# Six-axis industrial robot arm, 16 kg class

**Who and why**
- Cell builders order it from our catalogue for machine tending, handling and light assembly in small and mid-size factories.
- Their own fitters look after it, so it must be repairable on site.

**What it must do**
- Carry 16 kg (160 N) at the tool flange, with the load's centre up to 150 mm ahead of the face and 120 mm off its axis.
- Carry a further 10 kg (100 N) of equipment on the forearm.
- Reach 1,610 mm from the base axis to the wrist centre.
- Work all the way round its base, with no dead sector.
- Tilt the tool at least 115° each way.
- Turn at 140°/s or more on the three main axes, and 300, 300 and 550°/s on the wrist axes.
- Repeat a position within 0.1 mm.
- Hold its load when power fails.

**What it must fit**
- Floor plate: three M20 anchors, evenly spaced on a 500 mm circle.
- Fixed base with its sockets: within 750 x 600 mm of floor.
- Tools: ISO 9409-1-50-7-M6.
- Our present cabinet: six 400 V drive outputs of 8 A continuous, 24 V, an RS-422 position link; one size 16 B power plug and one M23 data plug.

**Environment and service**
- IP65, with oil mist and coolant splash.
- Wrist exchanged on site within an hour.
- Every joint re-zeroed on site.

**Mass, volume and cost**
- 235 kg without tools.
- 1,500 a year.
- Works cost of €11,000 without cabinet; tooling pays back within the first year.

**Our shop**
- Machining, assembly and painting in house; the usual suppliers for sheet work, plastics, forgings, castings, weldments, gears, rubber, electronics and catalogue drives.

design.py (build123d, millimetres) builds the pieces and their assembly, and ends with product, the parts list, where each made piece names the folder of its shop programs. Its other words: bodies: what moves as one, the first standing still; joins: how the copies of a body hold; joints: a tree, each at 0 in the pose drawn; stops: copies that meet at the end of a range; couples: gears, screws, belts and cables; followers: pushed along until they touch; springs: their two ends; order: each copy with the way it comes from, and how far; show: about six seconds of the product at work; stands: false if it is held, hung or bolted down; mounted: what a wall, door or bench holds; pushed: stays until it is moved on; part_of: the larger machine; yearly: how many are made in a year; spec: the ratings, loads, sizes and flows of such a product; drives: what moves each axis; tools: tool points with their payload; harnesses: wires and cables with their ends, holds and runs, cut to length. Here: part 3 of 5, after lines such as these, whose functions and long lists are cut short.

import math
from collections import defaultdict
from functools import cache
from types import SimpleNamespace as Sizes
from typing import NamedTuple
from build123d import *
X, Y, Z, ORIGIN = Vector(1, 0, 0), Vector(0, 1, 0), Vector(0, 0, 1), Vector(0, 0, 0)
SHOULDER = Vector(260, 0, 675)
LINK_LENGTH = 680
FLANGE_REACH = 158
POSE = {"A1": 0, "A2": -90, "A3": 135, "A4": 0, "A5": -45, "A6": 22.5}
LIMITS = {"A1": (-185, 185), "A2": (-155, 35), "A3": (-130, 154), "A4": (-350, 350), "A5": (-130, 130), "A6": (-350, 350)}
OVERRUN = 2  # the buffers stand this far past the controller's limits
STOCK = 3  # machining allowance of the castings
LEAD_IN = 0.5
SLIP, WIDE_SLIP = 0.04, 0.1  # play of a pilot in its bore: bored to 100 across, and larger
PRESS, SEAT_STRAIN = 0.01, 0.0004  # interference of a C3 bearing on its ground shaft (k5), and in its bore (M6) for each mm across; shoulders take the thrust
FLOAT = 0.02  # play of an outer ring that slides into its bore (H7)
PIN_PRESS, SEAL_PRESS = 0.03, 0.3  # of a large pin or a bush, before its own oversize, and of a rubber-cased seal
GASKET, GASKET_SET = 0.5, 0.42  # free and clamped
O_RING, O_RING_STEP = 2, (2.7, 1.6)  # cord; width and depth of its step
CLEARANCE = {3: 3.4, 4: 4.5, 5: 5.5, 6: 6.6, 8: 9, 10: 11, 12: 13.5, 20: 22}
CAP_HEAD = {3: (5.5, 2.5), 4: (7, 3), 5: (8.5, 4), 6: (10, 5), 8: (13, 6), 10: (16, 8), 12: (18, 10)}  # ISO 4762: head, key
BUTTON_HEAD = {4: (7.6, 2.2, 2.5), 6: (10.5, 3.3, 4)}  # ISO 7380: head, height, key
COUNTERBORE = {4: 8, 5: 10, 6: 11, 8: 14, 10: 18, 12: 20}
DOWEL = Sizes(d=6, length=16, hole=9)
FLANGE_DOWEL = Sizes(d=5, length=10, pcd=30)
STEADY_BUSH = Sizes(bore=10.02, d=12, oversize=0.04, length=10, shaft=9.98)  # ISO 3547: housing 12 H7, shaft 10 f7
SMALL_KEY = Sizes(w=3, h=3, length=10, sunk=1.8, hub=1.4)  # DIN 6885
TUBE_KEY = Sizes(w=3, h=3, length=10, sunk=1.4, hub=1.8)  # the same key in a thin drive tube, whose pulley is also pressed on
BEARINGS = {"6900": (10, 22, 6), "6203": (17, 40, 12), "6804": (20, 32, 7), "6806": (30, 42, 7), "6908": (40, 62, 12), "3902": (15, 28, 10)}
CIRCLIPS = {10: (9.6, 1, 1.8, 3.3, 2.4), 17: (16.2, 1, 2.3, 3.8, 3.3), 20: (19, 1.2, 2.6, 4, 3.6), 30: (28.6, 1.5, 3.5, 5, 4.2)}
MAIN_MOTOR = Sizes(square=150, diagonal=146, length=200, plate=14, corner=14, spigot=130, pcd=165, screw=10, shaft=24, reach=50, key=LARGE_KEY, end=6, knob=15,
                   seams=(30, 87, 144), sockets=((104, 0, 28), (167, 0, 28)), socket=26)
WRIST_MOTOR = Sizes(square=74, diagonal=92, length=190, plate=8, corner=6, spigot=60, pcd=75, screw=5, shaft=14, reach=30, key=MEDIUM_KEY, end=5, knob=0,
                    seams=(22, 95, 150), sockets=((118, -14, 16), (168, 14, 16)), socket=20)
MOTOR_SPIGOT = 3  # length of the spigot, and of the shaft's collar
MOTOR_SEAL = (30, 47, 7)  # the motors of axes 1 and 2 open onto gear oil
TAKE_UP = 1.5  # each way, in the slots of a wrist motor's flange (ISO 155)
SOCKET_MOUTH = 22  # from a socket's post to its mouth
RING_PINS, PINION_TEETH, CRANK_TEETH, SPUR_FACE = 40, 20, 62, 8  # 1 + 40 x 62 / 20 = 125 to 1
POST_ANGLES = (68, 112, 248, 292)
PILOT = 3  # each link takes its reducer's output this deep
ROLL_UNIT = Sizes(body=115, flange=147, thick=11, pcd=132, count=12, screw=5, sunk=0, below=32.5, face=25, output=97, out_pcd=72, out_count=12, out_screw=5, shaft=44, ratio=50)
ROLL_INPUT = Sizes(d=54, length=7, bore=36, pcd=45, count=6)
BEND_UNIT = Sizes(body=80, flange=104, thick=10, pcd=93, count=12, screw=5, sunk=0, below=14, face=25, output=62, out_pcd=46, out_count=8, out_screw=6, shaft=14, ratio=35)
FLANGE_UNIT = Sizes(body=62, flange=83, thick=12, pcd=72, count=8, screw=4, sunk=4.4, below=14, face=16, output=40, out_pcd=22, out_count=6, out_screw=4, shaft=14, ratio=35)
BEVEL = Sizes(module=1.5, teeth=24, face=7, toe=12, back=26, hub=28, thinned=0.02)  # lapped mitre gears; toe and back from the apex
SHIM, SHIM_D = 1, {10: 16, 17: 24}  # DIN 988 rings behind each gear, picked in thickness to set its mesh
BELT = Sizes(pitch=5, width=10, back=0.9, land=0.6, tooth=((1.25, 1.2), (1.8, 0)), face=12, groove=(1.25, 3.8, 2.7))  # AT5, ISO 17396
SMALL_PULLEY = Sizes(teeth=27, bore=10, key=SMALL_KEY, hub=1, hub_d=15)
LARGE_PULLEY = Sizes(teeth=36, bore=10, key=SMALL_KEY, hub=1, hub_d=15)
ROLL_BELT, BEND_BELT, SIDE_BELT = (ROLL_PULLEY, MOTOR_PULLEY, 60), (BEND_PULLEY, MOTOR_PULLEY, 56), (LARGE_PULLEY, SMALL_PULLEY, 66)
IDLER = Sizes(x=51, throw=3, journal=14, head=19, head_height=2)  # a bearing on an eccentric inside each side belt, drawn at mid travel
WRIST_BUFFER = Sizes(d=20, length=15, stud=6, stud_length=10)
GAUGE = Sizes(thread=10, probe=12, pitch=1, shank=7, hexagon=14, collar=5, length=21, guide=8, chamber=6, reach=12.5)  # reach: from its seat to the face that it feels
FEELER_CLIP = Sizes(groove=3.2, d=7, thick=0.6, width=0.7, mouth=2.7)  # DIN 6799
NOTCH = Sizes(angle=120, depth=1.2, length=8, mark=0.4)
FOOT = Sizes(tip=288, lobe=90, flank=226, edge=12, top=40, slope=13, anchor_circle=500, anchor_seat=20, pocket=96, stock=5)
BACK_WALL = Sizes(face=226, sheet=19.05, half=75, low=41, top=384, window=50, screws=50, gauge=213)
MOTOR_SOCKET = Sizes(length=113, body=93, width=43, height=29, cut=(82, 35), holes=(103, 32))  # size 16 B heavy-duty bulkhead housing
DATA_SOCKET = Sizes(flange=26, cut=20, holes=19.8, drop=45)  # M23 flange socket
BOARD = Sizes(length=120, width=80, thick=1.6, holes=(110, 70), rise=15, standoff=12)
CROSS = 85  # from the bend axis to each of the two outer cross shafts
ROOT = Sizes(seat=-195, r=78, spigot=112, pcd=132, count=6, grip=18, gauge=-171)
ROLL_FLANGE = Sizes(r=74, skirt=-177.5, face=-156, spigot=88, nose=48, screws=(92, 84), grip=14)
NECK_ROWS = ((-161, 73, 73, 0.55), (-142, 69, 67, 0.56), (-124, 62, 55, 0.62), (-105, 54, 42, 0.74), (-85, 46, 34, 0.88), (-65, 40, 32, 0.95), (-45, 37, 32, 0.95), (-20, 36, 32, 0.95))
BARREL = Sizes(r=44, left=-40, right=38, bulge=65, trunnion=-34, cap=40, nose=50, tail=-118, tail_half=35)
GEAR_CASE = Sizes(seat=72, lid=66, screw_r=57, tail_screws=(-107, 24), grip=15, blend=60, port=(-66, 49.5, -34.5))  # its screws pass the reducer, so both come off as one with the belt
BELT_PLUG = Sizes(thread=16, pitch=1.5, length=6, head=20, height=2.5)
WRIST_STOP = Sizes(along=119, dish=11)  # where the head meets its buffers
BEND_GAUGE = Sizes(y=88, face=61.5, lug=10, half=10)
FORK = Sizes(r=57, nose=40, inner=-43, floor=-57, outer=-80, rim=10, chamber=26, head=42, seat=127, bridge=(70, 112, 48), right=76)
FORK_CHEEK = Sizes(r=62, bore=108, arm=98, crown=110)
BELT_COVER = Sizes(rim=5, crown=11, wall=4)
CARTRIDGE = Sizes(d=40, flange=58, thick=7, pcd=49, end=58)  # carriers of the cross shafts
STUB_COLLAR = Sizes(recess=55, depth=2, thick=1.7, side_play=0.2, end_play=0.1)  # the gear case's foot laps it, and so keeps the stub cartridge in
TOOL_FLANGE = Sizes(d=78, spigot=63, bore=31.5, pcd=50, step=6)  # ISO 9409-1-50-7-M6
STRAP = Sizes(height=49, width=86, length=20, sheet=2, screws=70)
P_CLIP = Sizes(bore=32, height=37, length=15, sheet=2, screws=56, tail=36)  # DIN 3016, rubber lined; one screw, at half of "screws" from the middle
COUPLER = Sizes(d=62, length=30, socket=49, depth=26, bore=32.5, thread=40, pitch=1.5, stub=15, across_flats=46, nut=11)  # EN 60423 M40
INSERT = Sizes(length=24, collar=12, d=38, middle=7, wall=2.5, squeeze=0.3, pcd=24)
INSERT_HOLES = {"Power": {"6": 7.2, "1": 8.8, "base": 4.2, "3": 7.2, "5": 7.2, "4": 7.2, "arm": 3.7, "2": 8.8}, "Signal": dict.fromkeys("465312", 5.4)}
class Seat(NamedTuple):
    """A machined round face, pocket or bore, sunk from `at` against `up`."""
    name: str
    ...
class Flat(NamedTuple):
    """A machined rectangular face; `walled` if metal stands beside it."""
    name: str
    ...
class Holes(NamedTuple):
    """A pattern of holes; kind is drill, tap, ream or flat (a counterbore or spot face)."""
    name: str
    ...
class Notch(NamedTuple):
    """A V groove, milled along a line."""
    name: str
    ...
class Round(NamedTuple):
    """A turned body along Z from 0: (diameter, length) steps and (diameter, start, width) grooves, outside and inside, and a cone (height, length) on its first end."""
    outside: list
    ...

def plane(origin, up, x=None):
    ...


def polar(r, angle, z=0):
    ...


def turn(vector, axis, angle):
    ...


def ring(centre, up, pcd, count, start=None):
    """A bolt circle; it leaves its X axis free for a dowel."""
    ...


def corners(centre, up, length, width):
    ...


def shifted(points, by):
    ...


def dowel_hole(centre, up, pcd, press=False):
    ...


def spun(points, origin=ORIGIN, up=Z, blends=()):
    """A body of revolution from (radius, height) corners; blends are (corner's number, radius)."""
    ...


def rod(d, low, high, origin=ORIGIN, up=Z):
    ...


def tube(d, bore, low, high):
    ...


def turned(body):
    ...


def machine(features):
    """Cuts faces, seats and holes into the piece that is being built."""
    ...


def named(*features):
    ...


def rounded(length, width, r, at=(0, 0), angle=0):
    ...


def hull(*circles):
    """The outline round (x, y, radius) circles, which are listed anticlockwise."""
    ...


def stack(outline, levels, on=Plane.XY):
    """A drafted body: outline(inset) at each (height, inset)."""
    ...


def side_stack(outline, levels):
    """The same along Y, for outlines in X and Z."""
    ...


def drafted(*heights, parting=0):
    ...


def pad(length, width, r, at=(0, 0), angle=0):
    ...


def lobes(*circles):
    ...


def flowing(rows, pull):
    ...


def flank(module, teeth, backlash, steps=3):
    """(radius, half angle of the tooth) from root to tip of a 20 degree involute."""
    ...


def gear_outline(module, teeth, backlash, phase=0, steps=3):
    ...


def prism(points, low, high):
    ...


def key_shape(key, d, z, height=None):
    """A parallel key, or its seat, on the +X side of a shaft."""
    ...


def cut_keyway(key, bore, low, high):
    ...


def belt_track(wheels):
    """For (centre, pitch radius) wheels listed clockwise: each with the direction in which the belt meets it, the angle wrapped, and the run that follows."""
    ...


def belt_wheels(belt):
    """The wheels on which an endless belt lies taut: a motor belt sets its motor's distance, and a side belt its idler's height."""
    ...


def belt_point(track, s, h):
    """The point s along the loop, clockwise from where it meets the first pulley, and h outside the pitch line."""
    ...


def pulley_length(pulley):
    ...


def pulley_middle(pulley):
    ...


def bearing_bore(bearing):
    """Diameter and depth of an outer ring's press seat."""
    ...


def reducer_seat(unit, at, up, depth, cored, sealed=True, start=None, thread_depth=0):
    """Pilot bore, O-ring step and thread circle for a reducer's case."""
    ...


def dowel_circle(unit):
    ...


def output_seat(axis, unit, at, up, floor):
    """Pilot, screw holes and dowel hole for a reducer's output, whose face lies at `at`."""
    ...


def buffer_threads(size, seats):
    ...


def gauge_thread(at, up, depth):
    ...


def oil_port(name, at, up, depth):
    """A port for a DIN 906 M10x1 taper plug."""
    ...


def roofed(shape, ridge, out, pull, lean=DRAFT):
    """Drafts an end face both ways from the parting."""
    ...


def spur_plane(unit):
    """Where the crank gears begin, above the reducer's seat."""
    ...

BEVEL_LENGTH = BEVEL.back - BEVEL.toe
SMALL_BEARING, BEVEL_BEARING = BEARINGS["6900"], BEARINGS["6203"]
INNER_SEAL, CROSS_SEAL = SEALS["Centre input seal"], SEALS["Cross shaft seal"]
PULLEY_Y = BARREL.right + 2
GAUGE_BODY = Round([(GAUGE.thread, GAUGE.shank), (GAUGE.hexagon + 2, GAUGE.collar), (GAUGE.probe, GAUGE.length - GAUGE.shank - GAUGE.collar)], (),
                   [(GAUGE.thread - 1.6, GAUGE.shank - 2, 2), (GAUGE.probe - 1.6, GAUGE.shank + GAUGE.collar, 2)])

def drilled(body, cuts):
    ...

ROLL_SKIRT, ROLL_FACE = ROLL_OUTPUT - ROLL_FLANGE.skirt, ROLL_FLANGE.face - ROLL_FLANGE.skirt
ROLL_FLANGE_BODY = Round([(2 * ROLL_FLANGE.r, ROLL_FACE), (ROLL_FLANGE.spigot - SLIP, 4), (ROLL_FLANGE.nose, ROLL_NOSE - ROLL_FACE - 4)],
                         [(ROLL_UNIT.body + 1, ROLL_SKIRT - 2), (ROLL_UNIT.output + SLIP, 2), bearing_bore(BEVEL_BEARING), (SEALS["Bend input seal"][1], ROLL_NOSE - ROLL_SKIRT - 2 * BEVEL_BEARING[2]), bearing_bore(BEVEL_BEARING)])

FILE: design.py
ROLL_FLANGE_CUTS = named(
    Holes("screw holes", -Z, ring(Z * ROLL_SKIRT, Z, ROLL_UNIT.out_pcd, ROLL_UNIT.out_count), CLEARANCE[5], 14),
    dowel_hole(Z * ROLL_SKIRT, -Z, ROLL_UNIT.out_pcd),
    Holes("counterbores", Z, ring(Z * (ROLL_FACE + 4), Z, ROLL_UNIT.out_pcd, ROLL_UNIT.out_count), COUNTERBORE[5], 6, "flat"),
    Holes("housing threads", Z, corners(Z * ROLL_FACE, Z, *ROLL_FLANGE.screws[::-1]), 8, 13.5, "tap"),
    dowel_hole(Z * ROLL_FACE, Z, 116, press=True)._replace(name="housing dowel hole"),
    Notch("A4 notch", -X, Vector(-ROLL_FLANGE.r, 0, ROOT.gauge - ROLL_FLANGE.skirt), Z))


def make_roll_flange():
    return drilled(ROLL_FLANGE_BODY, ROLL_FLANGE_CUTS)


HOUSING_REAR = X * ROLL_FLANGE.face
CASE_SCREWS = ring(Y * BARREL.right, Y, 2 * GEAR_CASE.screw_r, 6, 0)
CASE_SCREWS = [p for p in CASE_SCREWS if p.X > 1 - GEAR_CASE.screw_r] + [Vector(GEAR_CASE.tail_screws[0], BARREL.right, side * GEAR_CASE.tail_screws[1]) for side in (1, -1)]
CASE_DOWELS = ring(Y * BARREL.right, Y, 2 * GEAR_CASE.screw_r, 2)
HOUSING_SCREWS = corners(HOUSING_REAR + X * ROLL_FLANGE.grip, X, *ROLL_FLANGE.screws[::-1])
WRIST_BUFFERS = [(turn(Vector(WRIST_STOP.along, 0, -side * (FORK.head + WRIST_BUFFER.length)), Y, angle), turn(Z * side, Y, angle))
                 for limit, side in zip(LIMITS["A5"], (-1, 1)) for angle in [limit + side * OVERRUN]]
INNER_CAP = Y * (BARREL.right - 7)  # the wall between the barrel's oil and the dry belt
NECK_FILLER = Vector(-CROSS, -43, 0)
COLLAR_FLOOR = BARREL.right - STUB_COLLAR.depth
HOUSING_CUTS = named(
    Flat("rear face", -X, HOUSING_REAR, 156, 156, 8),
    Seat("rear pilot", -X, HOUSING_REAR, ROLL_FLANGE.spigot, 5, 76, fit=True),
    Holes("screw holes", -X, shifted(HOUSING_SCREWS, -X * ROLL_FLANGE.grip), CLEARANCE[8], ROLL_FLANGE.grip + 3),
    dowel_hole(HOUSING_REAR, -X, 116),
    Flat("gear case face", Y, Vector((BARREL.tail + BARREL.bulge) / 2, BARREL.right, 0), BARREL.bulge - BARREL.tail + 6, 2 * BARREL.bulge + 10, 26, True),
    Seat("gear way", Y, Vector(-CROSS, BARREL.right, 0), 38.6, 24, 32),
    Seat("collar recess", Y, Vector(-CROSS, BARREL.right, 0), STUB_COLLAR.recess, STUB_COLLAR.depth, 38.6),
    Seat("stub cartridge bore", Y, Vector(-CROSS, COLLAR_FLOOR, 0), CARTRIDGE.d, COLLAR_FLOOR - BEVEL.back, 38.6, fit=True),
    Seat("inner cap bore", Y, INNER_CAP, BARREL.cap, 12, 34, 1, fit=True),
    Holes("gear case threads", Y, CASE_SCREWS, 5, 11.5, "tap"),
    Holes("gear case dowel holes", Y, CASE_DOWELS, DOWEL.d - 0.02, DOWEL.hole, "ream"),
    Seat("trunnion face", -Y, Y * BARREL.trunnion, CARTRIDGE.flange + 2, 0, 34, 10),
    Seat("trunnion bore", -Y, Y * BARREL.trunnion, CARTRIDGE.d, 12, 34, fit=True),
    Holes("trunnion threads", -Y, ring(Y * BARREL.trunnion, -Y, CARTRIDGE.pcd, 4), 4, 9, "tap"),
    Seat("cap bore", X, X * BARREL.nose, BARREL.cap, 41, 34, 16),
    Seat("gear relief", X, -X * BEVEL.back, BARREL.cap, 0, 0, 14),
    Seat("shaft way", X, -X * BEVEL.back, 19.6, 20),
    Seat("centre bearing bore", X, -X * BEVEL.back, bearing_bore(SMALL_BEARING)[0], 2 * SMALL_BEARING[2], 19.6, fit=True),
    *[Flat(f"screw seat {k + 1}", Z * math.copysign(1, p.Z), Vector(p.X + 14, 1.2 * p.Y, 0.8 * p.Z), 28, 54, 30, True) for k, p in enumerate(HOUSING_SCREWS)],
    *buffer_threads(WRIST_BUFFER, WRIST_BUFFERS),
    # Each pair of mitre gears runs in oil, in a chamber of its own
    Holes("filler spot face", -Y, [NECK_FILLER], 12, 0, "flat", 6),
    oil_port("neck filler", NECK_FILLER, -Y, 23), oil_port("neck drain", Vector(-72, 0, -31.5), -Z, 11),
    oil_port("barrel filler", Vector(0, -10, BARREL.r), Z, 23), oil_port("barrel drain", Vector(0, -10, -BARREL.r), -Z, 23))


def case_outline(inset):
    """The gear case's foot: a disc about the bend axis with a tail over the belt."""
    with BuildSketch() as outline:
        Circle(BARREL.bulge - inset)
        with Locations((BARREL.tail / 2, 0)):
            RectangleRounded(-BARREL.tail - 2 * inset, 2 * (BARREL.tail_half - inset), 11 - inset)
        fillet(outline.vertices().filter_by_position(Axis.X, -70, -30), GEAR_CASE.blend + inset)
    return outline.face()


IDLER_CENTRE = belt_wheels(SIDE_BELT)[1][0]
belt_room = lobes((0, 0, 33), (-IDLER.x, IDLER_CENTRE.Y, 19), (-CROSS, 0, 25.5))


@cache
def housing_skin():
    r, top = BARREL.r, BARREL.right + 2
    with BuildPart() as skin:
        add(roofed(flowing([(x, -wide, wide, -high, high, full) for x, wide, high, full in NECK_ROWS], Z), HOUSING_REAR - X * 4.5, -X, Z))
        for y, z in ((1, 1), (1, -1), (-1, 1), (-1, -1)):  # scallops for the screws
            add(stack(pad(70, 60, 13), [(0, 7), (2, 3), (7, 1), (50, 0)], plane(Vector(ROLL_FLANGE.face + ROLL_FLANGE.grip + 36.5, 56 * y, 32 * z), Z * z)), mode=Mode.SUBTRACT)
        barrel = spun([(0, BARREL.left - 1.5), (r, BARREL.left - 1.5), (r + 1, 4), (BARREL.bulge, 19), (BARREL.bulge, top + 3), (0, top + 3)], up=Y, blends=[(1, 6), (2, 10), (3, 14)])
        add(roofed(roofed(barrel, Y * (BARREL.left - 1), -Y, Z), Y * (top + 2), Y, Z))
        tail = stack(pad(-BARREL.tail - 30, top - 5, 5, (BARREL.tail / 2 - 15, (top + 7) / 2)), drafted(-BARREL.tail_half, 0, BARREL.tail_half))
        blend = stack(pad(44, 16, 3, (-60, top - 7)), drafted(-BARREL.bulge, 0, BARREL.bulge)) & side_stack(case_outline, [(0, 0.3), (top + 3, 0.3)])
        add([tail, blend])  # flange of the gear case
        add([spun([(0, 0), (WRIST_STOP.dish, 0), (WRIST_STOP.dish + 13, 10), (0, 10)], at, up) for at, up in WRIST_BUFFERS], mode=Mode.SUBTRACT)
        add(spun([(0, 20), (BARREL.cap / 2 + 6, 20), (BARREL.cap / 2 + 5, BARREL.nose), (0, BARREL.nose + 1)], up=X, blends=[(2, 2)]))
    return skin.part


@cache
def housing_rooms():
    with BuildPart() as neck:
        add(spun([(0, -196), (40, -195), (40, -150), (26, -122), (26, -108), (23, -102), (23, -52), (12, -44), (0, -44)], up=X))
        add(spun([(0, 0), (16, 0), (16, 70), (0, 71)], -X * CROSS, Y))
    with BuildPart() as barrel:
        add(spun([(0, -71), (17, -70), (17, -23), (24, -21), (24, 19), (17, 22), (17, INNER_CAP.Y), (37, INNER_CAP.Y), (40, INNER_CAP.Y + 3), (40, 70), (0, 72)], up=Y))
        add(spun([(0, 0), (17, 0), (17, 80), (0, 81)], up=X))
    return [neck.part, barrel.part]


def make_wrist_housing():
    with BuildPart() as housing:
        add(housing_skin())
        add(housing_rooms(), mode=Mode.SUBTRACT)
        machine(HOUSING_CUTS.values())
    return housing.part


CASE_FOOT = BARREL.right  # metal on metal, as it carries the reducer's torque
STUB_BEARING_Y = PULLEY_Y + pulley_length(SMALL_PULLEY)
CASE_IDLER = Vector(-IDLER.x - IDLER.throw, PULLEY_Y + pulley_middle(SMALL_PULLEY) - BELT.width / 2 + IDLER.journal, IDLER_CENTRE.Y)
IDLER_STUD = Sizes(d=6, grip=8, length=15, thread=9)
IDLER_NUT = CASE_IDLER + Y * IDLER_STUD.grip
CASE_GAUGE = Vector(-BEND_GAUGE.face - GAUGE.reach, BEND_GAUGE.y, 0)
CASE_CUTS = named(
    Flat("foot", -Y, Vector((BARREL.tail + BARREL.bulge) / 2, CASE_FOOT, 0), BARREL.bulge - BARREL.tail + 10, 2 * BARREL.bulge + 10),
    Seat("bearing relief", -Y, Vector(-CROSS, STUB_BEARING_Y, 0), 18, SMALL_BEARING[2] + 1, 0, 1),
    Seat("bearing bore", -Y, Vector(-CROSS, STUB_BEARING_Y, 0), SMALL_BEARING[1] + FLOAT, SMALL_BEARING[2], 18, fit=True),
    Seat("idler seat", -Y, CASE_IDLER, 22, 0, 0, 2),
    Holes("idler hole", -Y, [CASE_IDLER], IDLER_STUD.d + 0.1, IDLER_STUD.grip + 2),
    Holes("screw holes", -Y, CASE_SCREWS, CLEARANCE[5], GEAR_CASE.grip + 1),
    Holes("dowel holes", -Y, CASE_DOWELS, DOWEL.d + 0.02, DOWEL.hole, "ream"),
    Flat("reducer face", Y, Y * GEAR_CASE.seat, BEND_UNIT.flange + 14, BEND_UNIT.flange + 14),
    *reducer_seat(BEND_UNIT, Y * GEAR_CASE.seat, Y, BEND_UNIT.below + 0.5, 62, sealed=False, start=0, thread_depth=12),
    Seat("idler nut seat", Y, IDLER_NUT + Vector(-2, 0, 2), 22, 0, 0, 10),
    Holes("counterbores", Y, shifted(CASE_SCREWS, Y * GEAR_CASE.grip), COUNTERBORE[5], 0, "flat", 22),
    Seat("gauge seat", -X, CASE_GAUGE, 30, 0, 0, 3),
    gauge_thread(CASE_GAUGE, -X, BEND_GAUGE.lug),
    Holes("port spot face", -Z, [Vector(GEAR_CASE.port)], BELT_PLUG.head + 1, 0, "flat", 8),
    Holes("belt port", -Z, [Vector(GEAR_CASE.port)], BELT_PLUG.thread, 11, "tap", fine=BELT_PLUG.pitch))  # the belt is seen and plucked through it


@cache
def gear_case_casting():
    foot, top = CASE_FOOT - 2, GEAR_CASE.seat + 2
    with BuildPart() as casting:
        add(side_stack(case_outline, [(foot, 0), (GEAR_CASE.lid - 12, 0.6), (GEAR_CASE.lid - 3, 2), (GEAR_CASE.lid, 5)]))
        add(spun([(0, GEAR_CASE.lid - 2), (BARREL.bulge - 5, GEAR_CASE.lid - 2), (BEND_UNIT.flange / 2 + 1, top), (0, top)], up=Y))
        lug = pad(BEND_GAUGE.lug + 1.5, 2 * BEND_GAUGE.half, 3, (CASE_GAUGE.X + (BEND_GAUGE.lug - 1.5) / 2, 0))
        add(side_stack(lug, [(GEAR_CASE.lid - 2, -0.7), (BEND_GAUGE.y + BEND_GAUGE.half, 0.4)]))
        add(side_stack(belt_room, [(foot, -0.6), (STUB_BEARING_Y, 0)]), mode=Mode.SUBTRACT)
        add(spun([(0, foot), (32.5, foot), (32, STUB_BEARING_Y + 1), (BEND_UNIT.body / 2 - 3, top), (0, top)], up=Y), mode=Mode.SUBTRACT)
    return casting.part


def make_bend_gear_case():
    with BuildPart() as case:
        add(gear_case_casting())
        machine(CASE_CUTS.values())
    return case.part

def gasket(outside, inside, holes):
    with BuildPart() as sheet:
        with BuildSketch():
            add(outside)
            add(inside, mode=Mode.SUBTRACT)
            for points, d in holes:
                with Locations(*[(p.X, p.Z) for p in points]):
                    Circle(d / 2, mode=Mode.SUBTRACT)
        extrude(amount=GASKET)
    return sheet.part


IDLER_HUB = Round([(BEARINGS["3902"][0] + PRESS, IDLER.journal), (IDLER.head, IDLER.head_height)])
IDLER_SHANK = Round([(IDLER_STUD.d, IDLER_STUD.length)], cone=(0.6, 0.6))
STUD_BLANK = Round([(IDLER_HUB.outside[0][0], IDLER_STUD.length + IDLER.journal), IDLER_HUB.outside[1]])
TOMMY_HOLE = Holes("tommy hole", Y, [Vector(0, IDLER_STUD.d / 2, 2.2)], 2, IDLER_STUD.d + 1, above=0.5)
BUSH_CUTS = named(Holes("screw hole", Z, [Vector(-IDLER.throw, 0, IDLER_HUB.length)], 5.1, IDLER_HUB.length + 1), Holes("wrench hole", Z, [Vector(4.5, 0, IDLER_HUB.length)], 3, 5))


def make_idler_stud():
    """Turned from outside by a tommy bar until the belt of axis 5 is taut, and locked by its nut."""
    with BuildPart() as stud:
        with Locations(X * IDLER.throw):
            add(turned(STUD_BLANK))
        split(bisect_by=Plane.XY.offset(IDLER_STUD.length))
        add(turned(IDLER_SHANK))
        machine([TOMMY_HOLE])
    return stud.part


def make_idler_bush():
    """Turned by a pin wrench until the belt of axis 6 is taut, and locked by its screw."""
    return drilled(IDLER_HUB, BUSH_CUTS)


def cartridge_bore():
    return [bearing_bore(SMALL_BEARING), (CROSS_SEAL[1], CARTRIDGE.end - BEVEL.back - 2 * SMALL_BEARING[2]), bearing_bore(SMALL_BEARING)]


def cartridge_cuts(face):
    points = ring(Z * face, Z, CARTRIDGE.pcd, 4)
    return named(Holes("screw holes", Z, points, CLEARANCE[4], CARTRIDGE.thick + 1), Holes("counterbores", Z, points, 7.4, 4.2, "flat", 3))


TRUNNION_SPIGOT, CARTRIDGE_SPIGOT = -BARREL.trunnion - BEVEL.back, -FORK.floor - CARTRIDGE.thick - BEVEL.back
FORK_BEARING = 1 - FORK.inner  # where its inner ring meets the trunnion's shoulder; the outer ring floats, as the reducer locates the fork
TRUNNION = Round([(CARTRIDGE.d - SLIP, TRUNNION_SPIGOT), (CARTRIDGE.flange, CARTRIDGE.thick), (46, FORK_BEARING + BARREL.trunnion - CARTRIDGE.thick),
                  (BEARINGS["6908"][0] + PRESS, CARTRIDGE.end - FORK_BEARING)], cartridge_bore())
STUB_O_RING = Sizes(bore=36, start=6)
STUB_LENGTH = BARREL.right - STUB_COLLAR.end_play - BEVEL.back
STUB_CARTRIDGE = Round([(CARTRIDGE.d - SLIP, STUB_LENGTH - STUB_COLLAR.thick), (STUB_COLLAR.recess - 2 * STUB_COLLAR.side_play, STUB_COLLAR.thick)],
                       [bearing_bore(SMALL_BEARING), (CROSS_SEAL[1], STUB_LENGTH - SMALL_BEARING[2])],
                       [(CARTRIDGE.d - 2 * O_RING_STEP[1], STUB_O_RING.start, O_RING_STEP[0])])
HEAD_CARTRIDGE = Round([(CARTRIDGE.d - SLIP, CARTRIDGE_SPIGOT), (CARTRIDGE.flange, CARTRIDGE.thick), (30, CARTRIDGE.end + FORK.floor)], cartridge_bore())
TRUNNION_CUTS, CARTRIDGE_CUTS = cartridge_cuts(TRUNNION_SPIGOT + CARTRIDGE.thick), cartridge_cuts(CARTRIDGE_SPIGOT + CARTRIDGE.thick)


def make_trunnion():
    return drilled(TRUNNION, TRUNNION_CUTS)


def make_stub_cartridge():
    return turned(STUB_CARTRIDGE)


def make_head_cartridge():
    return drilled(HEAD_CARTRIDGE, CARTRIDGE_CUTS)


cheek_outline = lobes((0, 0, FORK.r), (CROSS, 0, FORK.nose))
HEAD_CROSS = X * CROSS
COVER_SCREWS = [Vector(x, FORK.outer, 0) + turn(X * (r - FORK.rim / 2 - 0.3), Y, side * angle) for x, r, angle in ((0, FORK.r, 145), (0, FORK.r, 78), (CROSS, FORK.nose, 50)) for side in (1, -1)]
BRIDGE_END = Vector(sum(FORK.bridge[:2]) / 2, FORK.right, 0)
BRIDGE_SCREWS = corners(BRIDGE_END, Y, 24, 28)
CARTRIDGE_SEAT = HEAD_CROSS + Y * (FORK.floor + CARTRIDGE.thick)
FORK_IDLER = Vector(IDLER.x - IDLER.throw, IDLER.journal - CARTRIDGE.end - pulley_middle(SMALL_PULLEY) - BELT.width / 2, -IDLER_CENTRE.Y)
FORK_CUTS = named(
    Flat("cover face", -Y, Vector((CROSS + FORK.nose - FORK.r) / 2, FORK.outer, 0), CROSS + FORK.nose + FORK.r + 10, 2 * FORK.r + 10),
    Seat("trunnion bearing bore", -Y, Y * FORK.floor, BEARINGS["6908"][1] + FLOAT, 17, 54, fit=True),
    Seat("cartridge recess", -Y, CARTRIDGE_SEAT, CARTRIDGE.flange + 0.6, 0, 32, CARTRIDGE.thick + 4),
    Seat("idler seat", -Y, FORK_IDLER, 26, 0, 0, 3),
    Holes("idler thread", -Y, [FORK_IDLER], 5, 17, "tap"),
    Seat("cartridge bore", -Y, CARTRIDGE_SEAT, CARTRIDGE.d, 40, 32, fit=True),
    Holes("cartridge threads", -Y, ring(CARTRIDGE_SEAT, -Y, CARTRIDGE.pcd, 4), 4, 9, "tap"),
    Holes("cover threads", -Y, COVER_SCREWS, 4, 10, "tap"),
    Flat("bridge face", Y, BRIDGE_END, 56, 60),
    Holes("bridge threads", Y, BRIDGE_SCREWS, 6, 14, "tap"),
    Holes("bridge dowel hole", Y, [BRIDGE_END], DOWEL.d - 0.02, DOWEL.hole, "ream"),
    Flat("reducer face", X, X * FORK.seat, 2 * FORK.head + 6, 2 * FORK.head + 6),
    *reducer_seat(FLANGE_UNIT, X * FORK.seat, X, FLANGE_UNIT.below + 1, 42, sealed=False),
    Notch("A6 mark", Z, Vector(FORK.seat - NOTCH.length / 2, 0, FORK.head), X, depth=NOTCH.mark),  # axis 6 is at zero where the flange's mark lines up with it
    *[oil_port(f"head {name}", Vector(CROSS + 19, 0, side * (FORK.head - 0.5)), Z * side, 23) for name, side in (("filler", 1), ("drain", -1))])


@cache
def fork_skin():
    front = FORK.seat + 2
    with BuildPart() as skin:
        add(side_stack(cheek_outline, [(FORK.outer - 4, 0), (FORK.inner - 6, 0), (FORK.inner - 2, 1.5), (FORK.inner, 5)]))
        with BuildSketch(Plane.YZ):  # draft of the cheek's two faces
            Polygon((FORK.outer - 3.9, 0), (FORK.outer - 2, -70), (FORK.inner - 1.9, -70), (FORK.inner - 0.1, 0), (FORK.inner - 1.9, 70), (FORK.outer - 2, 70), align=None)
        extrude(amount=200, both=True, mode=Mode.INTERSECT)
        add(spun([(0, FORK.inner - 4), (FORK.nose - 5, FORK.inner - 4), (FORK.chamber, -28), (FORK.chamber, 17), (0, 19)], HEAD_CROSS, Y, [(2, 10), (3, 15)]))  # bevel chamber
        add(spun([(0, CROSS - 18), (FORK.chamber - 6, CROSS - 17), (FORK.head, CROSS + 6), (FORK.head, front), (0, front + 2)], up=X, blends=[(2, 14)]))  # head
        bridge = stack(pad(FORK.bridge[1] - FORK.bridge[0], FORK.right - 9, 5, (BRIDGE_END.X, (FORK.right + 17) / 2)),
                       [(-FORK.bridge[2] / 2, 3.5), *drafted(3 - FORK.bridge[2] / 2, 0, FORK.bridge[2] / 2 - 3), (FORK.bridge[2] / 2, 3.5)])
        add(roofed(bridge, X * (FORK.bridge[0] - 15), -X, Z, 1))  # its inner corners clear the gear case at both ends of the swing
    return skin.part


@cache
def fork_rooms():
    with BuildPart() as room:
        add(side_stack(cheek_outline, [(FORK.outer - 30, FORK.rim), (FORK.floor, FORK.rim + 0.5)]))
        add(spun([(0, -2), (11, -2), (10, 2), (0, 2)], FORK_IDLER, -Y), mode=Mode.SUBTRACT)  # boss of the idler
        add(rod(54, FORK.floor - 1, FORK.inner + 1, up=Y))
        add(spun([(0, FORK.floor - 1), (16, FORK.floor - 1), (16, -26), (20.5, -22), (20.5, 12), (0, 12)], HEAD_CROSS, Y, [(4, 11)]))
        add(spun([(0, CROSS + 2), (21.5, CROSS + 2), (21.5, FORK.seat + 30), (0, FORK.seat + 31)], up=X))
    return [room.part]


def make_swivel_fork():
    with BuildPart() as fork:
        add(fork_skin())
        add(fork_rooms(), mode=Mode.SUBTRACT)
        machine(FORK_CUTS.values())
    return fork.part


A5_OUTPUT = Y * (GEAR_CASE.seat + BEND_UNIT.face)
CHEEK_GRIP = Sizes(hub=6, arm=13)
NOSE_PLATE = Sizes(length=44, width=16, sheet=1.9, screws=13)
CHEEK_NOSE = Vector(FORK.bridge[1] - 1.5, FORK.right + 10, 0)
CHEEK_CUTS = named(
    Flat("inner face", -Y, Vector(25, FORK.right, 0), 186, 2 * FORK_CHEEK.r + 10),
    Seat("hub face", -Y, A5_OUTPUT - Y * (PILOT - 1), BEND_UNIT.body + 4, 0, 0, 3),
    Seat("pilot", -Y, A5_OUTPUT - Y * (PILOT - 1), BEND_UNIT.output + SLIP, PILOT - 1, fit=True),
    *output_seat("A5", BEND_UNIT, A5_OUTPUT, -Y, CHEEK_GRIP.hub)[1:],
    Holes("arm screw holes", -Y, BRIDGE_SCREWS, CLEARANCE[6], CHEEK_GRIP.arm + 1),
    Holes("arm dowel hole", -Y, [BRIDGE_END], DOWEL.d + 0.02, DOWEL.hole, "ream"),
    Holes("hub counterbores", Y, ring(A5_OUTPUT + Y * CHEEK_GRIP.hub, Y, BEND_UNIT.out_pcd, BEND_UNIT.out_count), COUNTERBORE[6], 0, "flat", 9),
    Holes("arm counterbores", Y, shifted(BRIDGE_SCREWS, Y * CHEEK_GRIP.arm), COUNTERBORE[6], 0, "flat", 11),
    Notch("A5 notch", -X, Vector(-BEND_GAUGE.face, BEND_GAUGE.y, 0), Y),
    Flat("nose face", X, CHEEK_NOSE, 60, 30, STOCK, True),
    Holes("nose threads", X, [CHEEK_NOSE + Z * side * NOSE_PLATE.screws / 2 for side in (1, -1)], 4, 8, "tap"))


@cache
def cheek_casting():
    foot, r, ceiling = FORK.right - 2, FORK_CHEEK.r, A5_OUTPUT.Y - PILOT - 1
    with BuildPart() as casting:
        add(spun([(0, foot), (r, foot), (r - 1, FORK_CHEEK.arm + 4), (r / 2, FORK_CHEEK.crown), (0, FORK_CHEEK.crown)], up=Y, blends=[(2, 10), (3, 60)]))
        nose = [(FORK.bridge[1] - 8, side * (FORK.bridge[2] / 2 - 7), 8) for side in (-1, 1)]
        add(side_stack(lobes((20, 0, 38), *nose), [(foot, 0), (FORK_CHEEK.arm - 3, 0.8), (FORK_CHEEK.arm, 3.5)]))
        add(spun([(0, foot), (FORK_CHEEK.bore / 2 + 1, foot), (FORK_CHEEK.bore / 2, ceiling), (0, ceiling)], up=Y, blends=[(2, 4)]), mode=Mode.SUBTRACT)
    return casting.part


def make_fork_cheek():
    with BuildPart() as cheek:
        add(cheek_casting())
        machine(CHEEK_CUTS.values())
    return cheek.part


def nose_outline():
    with BuildSketch() as outline:
        RectangleRounded(NOSE_PLATE.length, NOSE_PLATE.width, 2)
        with GridLocations(NOSE_PLATE.screws, 0, 2, 1):
            Circle(CLEARANCE[4] / 2, mode=Mode.SUBTRACT)
    return outline.face()


def make_nose_plate():
    with BuildPart() as plate:
        extrude(nose_outline(), NOSE_PLATE.sheet, dir=Z)
    return plate.part


COVER_FOOT = FORK.outer - GASKET_SET
COVER_CUTS = named(
    FORK_CUTS["cover face"]._replace(name="foot", up=Y, at=FORK_CUTS["cover face"].at - Y * GASKET_SET),
    Holes("screw holes", Y, shifted(COVER_SCREWS, -Y * GASKET_SET), CLEARANCE[4], 5),
    Holes("spot faces", -Y, shifted(COVER_SCREWS, -Y * 4), COUNTERBORE[4], 0, "flat", 6))


@cache
def cover_casting():
    with BuildPart() as casting:
        add(side_stack(cheek_outline, [(COVER_FOOT + 1.5, 0), (COVER_FOOT - BELT_COVER.rim, 0.4), (COVER_FOOT - BELT_COVER.rim - 2.5, 4), (COVER_FOOT - BELT_COVER.crown, 22)]))
        add(side_stack(cheek_outline, [(COVER_FOOT + 1.5, FORK.rim), (COVER_FOOT - 3, FORK.rim + 1), (COVER_FOOT - BELT_COVER.crown + BELT_COVER.wall, 24)]), mode=Mode.SUBTRACT)
    return casting.part


def make_belt_cover():
    with BuildPart() as cover:
        add(cover_casting())
        machine(COVER_CUTS.values())
    return cover.part


def make_cover_gasket():
    return gasket(cheek_outline(-0.2), cheek_outline(FORK.rim + 1), [(COVER_SCREWS, CLEARANCE[4])])


FLANGE_START = FORK.seat + FLANGE_UNIT.face - 2
FLANGE_THICK = FLANGE_REACH - FLANGE_START
FLANGE_BODY = Round([(TOOL_FLANGE.d, FLANGE_THICK - TOOL_FLANGE.step), (TOOL_FLANGE.spigot, TOOL_FLANGE.step)],
                    [(FLANGE_UNIT.output + SLIP, 2), (10, FLANGE_THICK - TOOL_FLANGE.step - 2), (TOOL_FLANGE.bore, TOOL_FLANGE.step)])
TOOL_HOLES = ring(Z * FLANGE_THICK, Z, TOOL_FLANGE.pcd, 8, 0)
FLANGE_SCREWS = ring(Z * (FLANGE_THICK - TOOL_FLANGE.step), Z, FLANGE_UNIT.out_pcd, FLANGE_UNIT.out_count)
FLANGE_CUTS = named(
    Holes("tool threads", Z, TOOL_HOLES[1:], 6, 9, "tap"),
    Holes("tool pin hole", Z, TOOL_HOLES[:1], 6, 6, "ream"),
    Holes("dowel holes", -Z, ring(Z * 2, Z, FLANGE_DOWEL.pcd, 2, 0), FLANGE_DOWEL.d + 0.02, FLANGE_DOWEL.length / 2 + 0.5, "ream"),
    Holes("screw holes", Z, FLANGE_SCREWS, CLEARANCE[4], 9),
    Holes("counterbores", Z, FLANGE_SCREWS, COUNTERBORE[4], 4.2, "flat"),
    Notch("A6 mark", X, Vector(TOOL_FLANGE.d / 2, 0, NOTCH.length / 2), Z, depth=NOTCH.mark))


def make_tool_flange():
    return drilled(FLANGE_BODY, FLANGE_CUTS)


# ================================================================ bought: standard parts
def hex_socket(key, top, depth):
    add(prism([polar(key / math.sqrt(3), 60 * k) for k in range(6)], top - depth, top + 1), mode=Mode.SUBTRACT)


def shank(d, length):
    tip = min(0.12 * d, 0.6)
    return [(0, -length), (d / 2 - tip, -length), (d / 2, tip - length), (d / 2, 0)]


@cache
def make_cap_screw(d, length, washer=0):
    """ISO 4762; `washer` is the diameter of a captive one."""
    (head, key), lift = CAP_HEAD[d], 1 if washer else 0
    with BuildPart() as screw:
        add(spun([*shank(d, length - lift), *([(washer / 2, 0), (washer / 2, lift)] if washer else []), (head / 2, lift), (head / 2, lift + d), (0, lift + d)]))
        hex_socket(key, lift + d, 0.55 * d)
    return screw.part


@cache
def make_button_screw(d, length):
    head, height, key = BUTTON_HEAD[d]
    with BuildPart() as screw:
        add(spun([*shank(d, length), (head / 2, 0), (head / 2, 0.15 * height), (0.42 * head, 0.55 * height), (0.24 * head, height), (0, height)]))
        hex_socket(key, height, 0.6 * height)
    return screw.part


def make_set_screw(d, length):
    with BuildPart() as screw:
        add(spun([*shank(d, length), (0, 0)]))
        hex_socket(d / 2, 0, 0.4 * d)
    return screw.part


def make_anchor_bolt():
    # Its shank is drawn down to the floor only
    with BuildPart() as bolt:
        with BuildSketch():
            RegularPolygon(15, 6, major_radius=False)
        extrude(amount=12.5)
        add(spun([(0, 0), (15, 0), (17.5, 2), (17.5, 10.5), (14.9, 12.5), (0, 12.5)]), mode=Mode.INTERSECT)
        add(spun([*shank(20, FOOT.anchor_seat), (0, 0)]))
    return bolt.part


def make_washer(bore, d, thick):
    return tube(d, bore, 0, thick)


def make_sealing_washer(size):
    return make_washer(size.bore, size.d, size.thick)


def make_shim(bore):
    return make_washer(bore + 0.1, SHIM_D[bore], SHIM)


def make_thin_nut():
    with BuildPart() as nut:
        with BuildSketch():
            RegularPolygon(5, 6, major_radius=False)
            Circle(IDLER_STUD.d / 2, mode=Mode.SUBTRACT)
        extrude(amount=3)
    return nut.part


def make_steady_bush():
    return tube(STEADY_BUSH.d + STEADY_BUSH.oversize, STEADY_BUSH.bore, 0, STEADY_BUSH.length)


def make_oil_plug():
    return make_set_screw(10, 8)


def make_belt_plug():
    with BuildPart() as plug:
        add(spun([*shank(BELT_PLUG.thread, BELT_PLUG.length), (BELT_PLUG.head / 2, 0), (BELT_PLUG.head / 2, BELT_PLUG.height), (0, BELT_PLUG.height)], blends=[(5, 1)]))
        hex_socket(8, BELT_PLUG.height, 5)
    return plug.part


def make_gauge_clip():
    with BuildPart() as clip:
        with BuildSketch():
            Circle(FEELER_CLIP.d / 2)
            Circle(FEELER_CLIP.groove / 2, mode=Mode.SUBTRACT)
            Rectangle(FEELER_CLIP.d, FEELER_CLIP.mouth, align=(Align.MIN, Align.CENTER), mode=Mode.SUBTRACT)
        extrude(amount=FEELER_CLIP.thick)
    return clip.part


def make_gauge_cap():
    r, inside = GAUGE.hexagon / 2 + 0.5, GAUGE_BODY.outside[-1][1] + 0.5
    return spun([(0, inside), (GAUGE.probe / 2, inside), (GAUGE.probe / 2, 0), (r, 0), (r, inside + 1.5), (0, inside + 1.5)], blends=[(4, 1)])


def make_pin(d, length):
    return turned(Round([(d, length)]))


def make_key(key):
    return key_shape(key, 2 * key.sunk, 0)


def make_circlip(d):
    groove, thick, width, lug, gap = CIRCLIPS[d]
    r, across = groove / 2, (gap + lug) / 2
    with BuildPart() as clip:
        with BuildSketch():
            with Locations((0, 0.2 * width)):
                Circle(r + 0.8 * width)
            Rectangle(gap + 2 * lug, r + lug, align=(Align.CENTER, Align.MAX))
            Circle(r + lug - 0.1, mode=Mode.INTERSECT)
            Circle(r, mode=Mode.SUBTRACT)
            Rectangle(gap, d, align=(Align.CENTER, Align.MAX), mode=Mode.SUBTRACT)
            with Locations(*[(side * across, -math.sqrt((r + lug / 2) ** 2 - across ** 2)) for side in (1, -1)]):
                Circle(lug / 4.5, mode=Mode.SUBTRACT)
        extrude(amount=thick)
    return clip.part


def make_o_ring(bore):
    with BuildPart() as seal:
        Torus((bore + O_RING) / 2, O_RING / 2)
    return seal.part


def make_lip_seal(bore, d, width):
    lip = bore / 2 - 0.6
    return spun([(lip, 0.6 * width), (bore / 2 + 1.5, 0), (d / 2, 0), (d / 2, width), (d / 2 - 1.2, width), (d / 2 - 1.2, 1.5), (bore / 2 + 2.4, 1.5), (bore / 2 + 1.6, 0.9 * width), (lip, 0.8 * width)])


def make_shaft_seal(bore, d, width):
    """A ring with too little room for a spring has one plain lip."""
    r, lip = (d + SEAL_PRESS) / 2, bore / 2 - 0.25
    if d - bore > 10:
        return make_lip_seal(bore, 2 * r, width)
    return spun([(lip, 0.7 * width), (bore / 2 + 0.6, 0), (r, 0), (r, width), (r - 0.8, width), (r - 0.8, 1), (bore / 2 + 1.1, 1), (bore / 2 + 0.7, 0.9 * width), (lip, 0.9 * width)])


def make_end_cap():
    # A steel cup in a skin of rubber 1 thick, which the bore squeezes by 15%; drawn as one
    r = (BARREL.cap + SEAL_PRESS) / 2
    return spun([(0, 0), (0, -1.5), (r - 1.5, -1.5), (r - 1.5, -7), (r, -7), (r, 0)])


def insert_holes(kind):
    """Place and diameter of each cable's hole, spaced round the circle by their sizes."""
    sizes = list(INSERT_HOLES[kind].values())
    web = math.pi * INSERT.pcd / len(sizes) - sum(sizes) / len(sizes)
    along = [sum(sizes[:k]) + (d - sizes[0]) / 2 + k * web for k, d in enumerate(sizes)]
    return {name: (polar(INSERT.pcd / 2, math.degrees(2 * s / INSERT.pcd)), d) for (name, d), s in zip(INSERT_HOLES[kind].items(), along)}


def make_cable_insert(kind):
    """A rim that presses into the bare windows of box and back plate, and a core that seals round each cable and earths its bared screen."""
    r, core, half, wall = BACK_WALL.window / 2 + INSERT.squeeze, INSERT.d / 2, INSERT.length / 2, INSERT.wall
    side = [(0, INSERT.collar / 2), (core, INSERT.collar / 2), (core, wall), (r - wall, wall), (r - wall, half), (r, half)]
    with BuildPart() as insert:
        add(spun([(x, -z) for x, z in side] + side[::-1]))
        add([rod(d, -half, half, at) for at, d in insert_holes(kind).values()], mode=Mode.SUBTRACT)
    return insert.part


def raceway(bore, d, width, gap=0):
    """Corners of the inner ring's outside, with the groove by which the balls locate the outer ring."""
    r = bore / 2 + 0.16 * (d - bore) + gap
    return [(r - deep * (d - bore), along * width) for deep, along in ((0, 0.25), (0.04, 0.4), (0.04, 0.6), (0, 0.75))]


def make_inner_ring(bore, d, width):
    track = raceway(bore, d, width)
    return spun([(bore / 2, 0), (track[0][0], 0), *track, (track[0][0], width), (bore / 2, width)])


def make_outer_ring(bore, d, width):
    """With the balls and shields."""
    track, race = raceway(bore, d, width, 0.05), d / 2 - 0.14 * (d - bore)
    return spun([(track[0][0], 0.3), (race, 0.3), (race, 0), (d / 2, 0), (d / 2, width), (race, width), (race, width - 0.3), (track[0][0], width - 0.3), *track[::-1]])


def make_buffer(size):
    with BuildPart() as buffer:
        Cylinder(size.d / 2, size.length, align=(Align.CENTER, Align.CENTER, Align.MIN))
        fillet(buffer.edges().sort_by(Axis.Z)[-1], 2)
        add(spun([*shank(size.stud, size.stud_length), (0, 0)]))
    return buffer.part


def make_clamp_half(size):
    with BuildPart() as half:
        Box(size.length, size.width, size.height / 2, align=(Align.CENTER, Align.CENTER, Align.MIN))
        fillet(half.edges().filter_by(Axis.Z), 4)
        Cylinder(size.bore / 2, size.length, rotation=(0, 90, 0), mode=Mode.SUBTRACT)
        with Locations((0, 0, size.height / 2)), GridLocations(0, size.screws, 1, 2):
            CounterBoreHole(CLEARANCE[6] / 2, 5.3, size.height + 11 - size.screw)
    return half.part


def make_conduit_strap():
    with BuildPart() as strap:
        with BuildSketch(Plane.YZ):
            SlotCenterToCenter(STRAP.height, STRAP.height + 2 * STRAP.sheet, rotation=90)
            Rectangle(STRAP.width, 2 * STRAP.sheet)
            SlotCenterToCenter(STRAP.height, STRAP.height, rotation=90, mode=Mode.SUBTRACT)
            Rectangle(STRAP.width, STRAP.width, align=(Align.CENTER, Align.MAX), mode=Mode.SUBTRACT)
        extrude(amount=STRAP.length / 2, both=True)
        with GridLocations(0, STRAP.screws, 1, 2):
            Hole(CLEARANCE[6] / 2)
    return strap.part


def make_p_clip():
    with BuildPart() as clip:
        with BuildSketch(Plane.YZ):
            Rectangle(P_CLIP.tail, P_CLIP.sheet, align=(Align.MAX, Align.MIN))
            with Locations((0, P_CLIP.height / 2)):
                Circle(P_CLIP.height / 2)
                Circle(P_CLIP.bore / 2, mode=Mode.SUBTRACT)
        extrude(amount=P_CLIP.length / 2, both=True)
        with Locations((0, -P_CLIP.screws / 2)):
            Hole(CLEARANCE[6] / 2)
    return clip.part


def make_conduit_coupler():
    """The large conduit latches in its collar, and the small one in its threaded stub."""
    with BuildPart() as coupler:
        Cylinder(COUPLER.d / 2, COUPLER.length, align=(Align.CENTER, Align.CENTER, Align.MIN))
        fillet(coupler.edges().sort_by(Axis.Z)[-1], 4)
        Cylinder(COUPLER.thread / 2, COUPLER.stub, align=(Align.CENTER, Align.CENTER, Align.MAX))
        chamfer(coupler.edges().sort_by(Axis.Z)[0], 2 * LEAD_IN)
        with Locations((0, 0, COUPLER.length)):
            CounterBoreHole(COUPLER.bore / 2, COUPLER.socket / 2, COUPLER.depth)
    return coupler.part


def make_coupler_nut():
    with BuildPart() as nut:
        with BuildSketch() as hexagon:
            RegularPolygon(COUPLER.across_flats / 2, 6, major_radius=False)
            fillet(hexagon.vertices(), 8)
            Circle(COUPLER.thread / 2, mode=Mode.SUBTRACT)
        extrude(amount=COUPLER.nut)
    return nut.part


def make_standoff():
    with BuildPart() as standoff:
        with BuildSketch():
            RegularPolygon(2.75, 6, major_radius=False)
            Circle(1.5, mode=Mode.SUBTRACT)
        extrude(amount=BOARD.standoff)
    return standoff.part


def make_motor_socket():
    s = MOTOR_SOCKET
    with BuildPart() as socket:
        extrude(rounded(s.width, s.length, 5), 4)
        extrude(rounded(s.width, s.body, 6), s.height)
        extrude(rounded(s.cut[1] - 1, s.cut[0] - 1, 3), -12)
        extrude(Plane.XY.offset(s.height) * rounded(s.cut[1], s.cut[0] - 5, 3), -12, mode=Mode.SUBTRACT)
        with GridLocations(*s.holes[::-1], 2, 2):
            Hole(CLEARANCE[4] / 2)
        with Locations((0, 0, s.height - 12)), GridLocations(6, 7, 4, 10):
            Hole(1.2, 8)
    return socket.part


def make_data_socket():
    s = DATA_SOCKET
    with BuildPart() as socket:
        extrude(rounded(s.flange, s.flange, 3), 3)
        add(spun([(0, -10), (s.cut / 2 - 0.3, -10), (s.cut / 2 - 0.3, 1), (10.5, 1), (10.5, 20), (9, 20), (9, 8), (0, 8)]))
        with GridLocations(s.holes, s.holes, 2, 2):
            Hole(1.6)
    return socket.part


# ================================================================ bought: belts, pulleys and bevel gears
def make_belt(belt):
    wheels = belt_wheels(belt)
    track, tooth = belt_track(wheels), [(-u, depth) for u, depth in BELT.tooth[::-1]] + list(BELT.tooth)
    with BuildPart() as loop:
        extrude(hull(*[(centre.X, centre.Y, r + BELT.back) for centre, r in wheels[::-1]]), BELT.width / 2, both=True)
        add(prism([belt_point(track, (k + 0.5) * BELT.pitch + u, -BELT.land - depth) for k in range(belt[2]) for u, depth in tooth], -BELT.width, BELT.width), mode=Mode.SUBTRACT)
    return loop.part


def belt_grooves(belt, on):
    """For each of the two pulleys, the direction of a groove that a tooth lies in."""
    track = belt_track(belt_wheels(belt))
    centre, *_, run = track[-1]
    first, second = (belt_point(track, (k + 0.5) * BELT.pitch, 0) for k in (1, belt[2] - math.ceil(run / BELT.pitch) - 2))
    return [(on.from_local_coords(spoke) - on.origin).normalized() for spoke in (first, second - centre)]


def make_pulley(pulley):
    """Flanged on the hub's side only: the two pulleys of a belt face opposite ways."""
    r, (depth, mouth, floor), length = pulley.teeth * BELT.pitch / (2 * math.pi) - BELT.land - 0.05, BELT.groove, pulley_length(pulley)
    groove = [Vector(r, -mouth / 2).normalized() * r, Vector(r - depth, -floor / 2), Vector(r - depth, floor / 2), Vector(r, mouth / 2).normalized() * r]
    with BuildPart() as wheel:
        add([rod(pulley.hub_d, 0, length), rod(2 * r + 4.4, pulley.hub, pulley.hub + 1)])
        add(prism([turn(p, Z, 360 * k / pulley.teeth) for k in range(pulley.teeth) for p in groove], pulley.hub + 1, pulley.hub + 1 + BELT.face))
        Hole(pulley.bore / 2 + (-0.01 if pulley.key is TUBE_KEY else 0.01))
        cut_keyway(pulley.key, pulley.bore, 0, length)
        if pulley is LARGE_PULLEY:
            with BuildSketch():
                for middle in (90, 270):
                    SlotArc(Edge.make_circle(0.6 * r, start_angle=middle - 25, end_angle=middle + 25), 9)
            extrude(amount=length, mode=Mode.SUBTRACT)
    return wheel.part


def make_bevel_gear(bore):
    """A straight mitre gear with its apex at the origin."""
    module, cone = BEVEL.module, BEVEL.module * BEVEL.teeth / math.sqrt(2)

    def on_cone(height, angle=0, along=1):
        return polar((cone + height) / math.sqrt(2), angle, (cone - height) / math.sqrt(2)) * along

    toe = 1 - BEVEL.face / cone
    rim = [on_cone(-1.6 * module, 0, toe), on_cone(module, 0, toe), on_cone(module), on_cone(-2.2 * module)]
    side = [(r - cone, 180 / BEVEL.teeth - half * math.sqrt(2)) for r, half in flank(module, BEVEL.teeth * math.sqrt(2), BEVEL.thinned, 2)]
    side.append((1.2 * module, side[-1][1] + 0.3))
    gap = [(h, 180 / BEVEL.teeth - a) for h, a in side] + [(h, 180 / BEVEL.teeth + a) for h, a in side[::-1]]
    with BuildPart() as gear:
        add(spun([(bore / 2 + 0.01, BEVEL.toe), (10.5, BEVEL.toe), *[(p.X, p.Z) for p in rim], (BEVEL.hub / 2, rim[-1].Z), (BEVEL.hub / 2, BEVEL.back - SHIM), (bore / 2 + 0.01, BEVEL.back - SHIM)]))
        with PolarLocations(0, BEVEL.teeth):
            add(Solid.make_loft([Wire.make_polygon([p * (along * cone / p.dot(on_cone(0, 180 / BEVEL.teeth) / cone)) for p in (on_cone(h, a) for h, a in gap)]) for along in (toe - 0.04, 1.06)], True), mode=Mode.SUBTRACT)
        cut_keyway(SMALL_KEY, bore, 0, BEVEL.back)
    return gear.part


# ================================================================ bought: servo motors; the flange lies on z = 0 and the shaft points up
def motor_layout(motor):
    """Rotor diameter, and how far behind the flange the windings, brake and resolver end."""
    return round(0.5 * motor.square), round(0.62 * motor.length), round(0.8 * motor.length), motor.length - 8


def motor_socket(motor, k, swing):
    """Foot, head and mouth direction of a motor's angled socket, turned by `swing` from the shaft's direction."""
    back, across, height = motor.sockets[k]
    foot = Vector(motor.square / 2, across, -back)
    return foot, foot + X * height, turn(Z, X, swing)


def make_motor_case(motor, swings):
    rotor, windings, _, end = motor_layout(motor)
    shift = TAKE_UP * (motor is WRIST_MOTOR)

    def section(inset):
        with BuildSketch() as body:
            Rectangle(motor.square - 2 * inset, motor.square - 2 * inset)
            Rectangle(motor.diagonal - 2 * inset, motor.diagonal - 2 * inset, rotation=45, mode=Mode.INTERSECT)
            fillet(body.vertices(), 5)
        return body.face()

    with BuildPart() as case:
        add(stack(section, [(-motor.plate, 0.5), (10 - motor.length, 0.5), (3 - motor.length, 3), (-motor.length, 8)]))
        for seam in motor.seams:
            add(rod(2 * motor.square, -seam, 1.5 - seam).cut(stack(section, [(-seam, 1.5), (1.5 - seam, 1.5)])), mode=Mode.SUBTRACT)
        with BuildSketch(Plane.XY.offset(-motor.plate)):  # ways for the flange screws
            with PolarLocations(motor.pcd / 2 + 10, 4, 45):
                SlotCenterToCenter(20, CAP_HEAD[motor.screw][0] + 2 + shift)
        extrude(amount=-motor.length, mode=Mode.SUBTRACT)
        extrude(rounded(motor.square, motor.square, motor.corner), -motor.plate)
        add(rod(motor.spigot, 0, MOTOR_SPIGOT))
        with BuildSketch():
            with PolarLocations(motor.pcd / 2, 4, 45, rotate=False):
                SlotCenterToCenter(2 * shift, CLEARANCE[motor.screw], rotation=90) if shift else Circle(motor.screw / 2 + 0.75)
        extrude(amount=-motor.plate, mode=Mode.SUBTRACT)
        if motor is MAIN_MOTOR:
            add(rod(MOTOR_SEAL[1], MOTOR_SPIGOT - MOTOR_SEAL[2], MOTOR_SPIGOT), mode=Mode.SUBTRACT)
        if motor.knob:
            add(spun([(0, 0), (15, 0), (13, motor.knob), (0, motor.knob)], -Z * motor.length, -Z, [(2, 3)]))
        for k, swing in enumerate(swings):
            foot, head, mouth = motor_socket(motor, k, swing)
            add(stack(pad(motor.socket + 2, motor.socket + 2, 6), [(-4, 0), ((head - foot).X + motor.socket / 2 - 2, 0), ((head - foot).X + motor.socket / 2 + 1, 3)], plane(foot, X, mouth)))
            add(rod(motor.socket - 3, 0, SOCKET_MOUTH, head, mouth))
        add(spun([(0, 4), (motor.shaft / 2 + 3.05, 4), (motor.shaft / 2 + 3.05, -20), (rotor / 2 + 0.7, -20), (rotor / 2 + 0.7, 12 - windings), (motor.shaft / 2 + 0.05, 12 - windings),
                  (motor.shaft / 2 + 0.05, -windings), (0.75 * rotor, -windings), (0.75 * rotor, -end), (0, -end)]), mode=Mode.SUBTRACT)
    return case.part


def motor_key_z(motor):
    return MOTOR_SPIGOT + 3 + motor.key.length / 2 + (6 if motor is WRIST_MOTOR else 0)


def make_motor_rotor(motor):
    """Shaft with its key, magnets, brake disc and resolver rotor."""
    rotor, windings, brake, end = motor_layout(motor)
    with BuildPart() as shaft:
        add([rod(motor.shaft, 1 - end, motor.reach), rod(motor.shaft + 6, -21, MOTOR_SPIGOT), rod(rotor, 12.3 - windings, -20.3),
             rod(1.2 * rotor, -windings - 8, -windings - 4), rod(motor.shaft + 12, 4 - end, -brake - 6), key_shape(motor.key, motor.shaft, motor_key_z(motor))])
        add(rod(motor.end, motor.reach - 3.5 * motor.end, motor.reach), mode=Mode.SUBTRACT)
    return shaft.part


def make_motor_brake(motor):
    rotor, windings, brake, _ = motor_layout(motor)
    with BuildPart() as coil:
        add(tube(1.5 * rotor, motor.shaft + 4, -brake, -windings))
        add(rod(1.2 * rotor + 2, -windings - 8.2, -windings - 3.8), mode=Mode.SUBTRACT)
    return coil.part


def make_motor_resolver(motor):
    rotor, _, brake, end = motor_layout(motor)
    return tube(motor.shaft + 32, motor.shaft + 13, -end, -brake - 5)


# ================================================================ bought: reducers; the flange seats on z = 0 and the output looks up
def crank_r(unit):
    return unit.module * (PINION_TEETH + CRANK_TEETH) / 2


def layer(unit, k):
    """The four layers of a cycloidal stage: rear plate, two discs, front plate."""
    return k * unit.layer - unit.below


def reducer_shell(unit):
    with BuildPart() as shell:
        add(turned(Round([(unit.body, unit.below), (unit.flange, unit.thick), (unit.body, unit.face - unit.thick - PILOT - (2 if hasattr(unit, "throw") else 0))])).moved(Pos(0, 0, -unit.below)))
        machine([Holes("", Z, ring(Z * unit.thick, Z, unit.pcd, unit.count), CLEARANCE[unit.screw], unit.thick, "flat")])
    return shell.part


def output_holes(unit):
    """Threads and dowel holes of the output face."""
    pcd, count, d, depth = (FLANGE_DOWEL.pcd, 2, FLANGE_DOWEL.d, FLANGE_DOWEL.length / 2) if unit is FLANGE_UNIT else (dowel_circle(unit), 1, DOWEL.d, DOWEL.hole)
    return [Holes("", Z, ring(Z * unit.face, Z, unit.out_pcd, unit.out_count), unit.out_screw, max(1.6 * unit.out_screw, 11), "flat"),
            Holes("", Z, ring(Z * unit.face, Z, pcd, count, 0), d - 0.02, depth, "flat")]


def make_reducer_case(unit):
    with BuildPart() as case:
        add(reducer_shell(unit))
        add([rod(unit.bore, layer(unit, 0), layer(unit, 1)), rod(unit.pin_circle, layer(unit, 1), layer(unit, 3)), rod(unit.bore, layer(unit, 3), unit.face)], mode=Mode.SUBTRACT)
        with BuildSketch(Plane.XY.offset(layer(unit, 1))):  # ring pins
            with PolarLocations(unit.pin_circle / 2, RING_PINS):
                Circle(unit.pin / 2)
        extrude(amount=2 * unit.layer)
    return case.part


def make_main_bearing(unit):
    return tube(unit.bore, unit.journal + 0.06, 0, unit.layer - 2)


def make_reducer_carrier(unit):
    gears = spur_plane(unit) + SPUR_FACE + 1
    with BuildPart() as carrier:
        add([rod(unit.journal, layer(unit, 0), layer(unit, 1)), rod(unit.journal + 8, layer(unit, 0), layer(unit, 0) + 1.95),
             rod(unit.journal, layer(unit, 3), layer(unit, 4)), rod(unit.journal + 8, layer(unit, 4) - 1.95, layer(unit, 4)), rod(unit.output, gears, unit.face)])
        add([rod(unit.post, layer(unit, 1), gears, polar(crank_r(unit) + 4, angle)) for angle in POST_ANGLES])
        with Locations(X * crank_r(unit), -X * crank_r(unit)):
            add(rod(unit.eccentric - 8 + 0.06, layer(unit, 0), layer(unit, 4)), mode=Mode.SUBTRACT)
        add([rod(unit.stem + 4, layer(unit, 0), unit.face), rod(38, layer(unit, 0), layer(unit, 0) + 5)], mode=Mode.SUBTRACT)
        machine(output_holes(unit))
    return carrier.part


def make_reducer_crank(unit):
    """Two opposed eccentrics with their needle cages, and the spur gear."""
    with BuildPart() as crank:
        add(rod(unit.eccentric - 8, layer(unit, 0) + 1, spur_plane(unit) + 1))
        add([rod(unit.eccentric, layer(unit, k) + 0.4, layer(unit, k + 1) - 0.4, X * side * unit.throw) for k, side in ((1, 1), (2, -1))])
        add(prism(gear_outline(unit.module, CRANK_TEETH, 0.1, 0.5, 2), spur_plane(unit), spur_plane(unit) + SPUR_FACE))
    return crank.part

def make_cycloid_disc(unit):
    def lobe(angle):
        centre = polar(unit.pin_circle / 2, angle) - polar(unit.throw, RING_PINS * angle)
        return centre - (polar(unit.pin_circle / 2, angle) - polar(unit.throw * RING_PINS, RING_PINS * angle)).normalized() * (unit.pin / 2 + 0.12)

    with BuildPart() as disc:
        with BuildSketch(Plane.XY.offset(0.25)):
            with BuildLine():
                step = 90 / (RING_PINS - 1)
                for k in range(RING_PINS - 1):
                    for start, middle, end in ((-0.6, 0, 0.6), (0.6, 2, 3.4)):  # hollow and crest
                        ThreePointArc(*[lobe((4 * k + part) * step) for part in (start, middle, end)])
            make_face()
            Circle(unit.stem / 2 + 3, mode=Mode.SUBTRACT)
            with Locations(X * crank_r(unit), -X * crank_r(unit)):
                Circle(unit.eccentric / 2 + 0.04, mode=Mode.SUBTRACT)
            with Locations(*[polar(crank_r(unit) + 4, angle) for angle in POST_ANGLES]):
                Circle(unit.post / 2 + unit.throw + 0.5, mode=Mode.SUBTRACT)
        extrude(amount=unit.layer - 0.5)
    return disc.part


def make_unit_case(unit):
    with BuildPart() as case:
        add(reducer_shell(unit))
        add([rod(unit.output + 0.1, 2, unit.face), rod(unit.shaft + 0.1, -unit.below, 2)], mode=Mode.SUBTRACT)
        add(rod(unit.output + 8.1, 3.95, 10.05), mode=Mode.SUBTRACT)  # track of the crossed rollers
        add(rod(0.7 * unit.body + 0.4, 4.9 - unit.below, -1.9), mode=Mode.SUBTRACT)
        if unit.sunk:
            machine([Holes("", Z, ring(Z * unit.thick, Z, unit.pcd, unit.count), COUNTERBORE[unit.screw], unit.sunk, "flat")])
    return case.part


def make_unit_output(unit):
    with BuildPart() as output:
        add([rod(unit.output, 2.3, unit.face), rod(unit.output + 8, 4, 10)])
        if unit is ROLL_UNIT:
            Hole(ROLL_INPUT.bore / 2)
        else:
            add(rod(10.06, 2, 8), mode=Mode.SUBTRACT)  # carries the input's far end
        machine(output_holes(unit))
    return output.part


def input_collar(unit):
    """Where the pulley or gear seats on a solid input shaft."""
    return (GEAR_CASE.seat - STUB_BEARING_Y, pulley_length(LARGE_PULLEY)) if unit is BEND_UNIT else (FORK.seat - CROSS - BEVEL.back, BEVEL_LENGTH)


def make_unit_input(unit):
    with BuildPart() as shaft:
        add([rod(unit.shaft, -unit.below - 1, 1), rod(0.7 * unit.body, 5 - unit.below, -2)])
        if unit is ROLL_UNIT:
            end = -unit.below - ROLL_INPUT.length
            add(rod(ROLL_INPUT.d, end, -unit.below - 0.4))
            Hole(ROLL_INPUT.bore / 2)
            machine([Holes("", -Z, ring(Z * end, Z, ROLL_INPUT.pcd, ROLL_INPUT.count), 4, 6.5, "flat")])
        else:
            collar, seat = input_collar(unit)
            add([rod(unit.shaft, -collar, 0), rod(10, 0.5 - collar - seat, 7.5)])
            add([rod(4, -collar - seat, 10 - collar - seat), key_shape(SMALL_KEY, 10, -collar - seat / 2)], mode=Mode.SUBTRACT)
    return shaft.part


# ================================================================ where each copy sits, in the order of assembly
# Every screw goes in with thread locker; plugs, through threads and bare joint faces with sealant. Neither is listed as a join
# The oil in the three main reducers and the three mitre chambers, and the grease on the splines, are not drawn
BASE = Rot(0, 0, -90)
COLUMN = BASE * Rot(0, 0, POSE["A1"])
ARM = COLUMN * Pos(SHOULDER) * Rot(0, POSE["A2"], 0)
FORE = ARM * Pos(LINK_LENGTH, 0, 0) * Rot(0, POSE["A3"], 0)
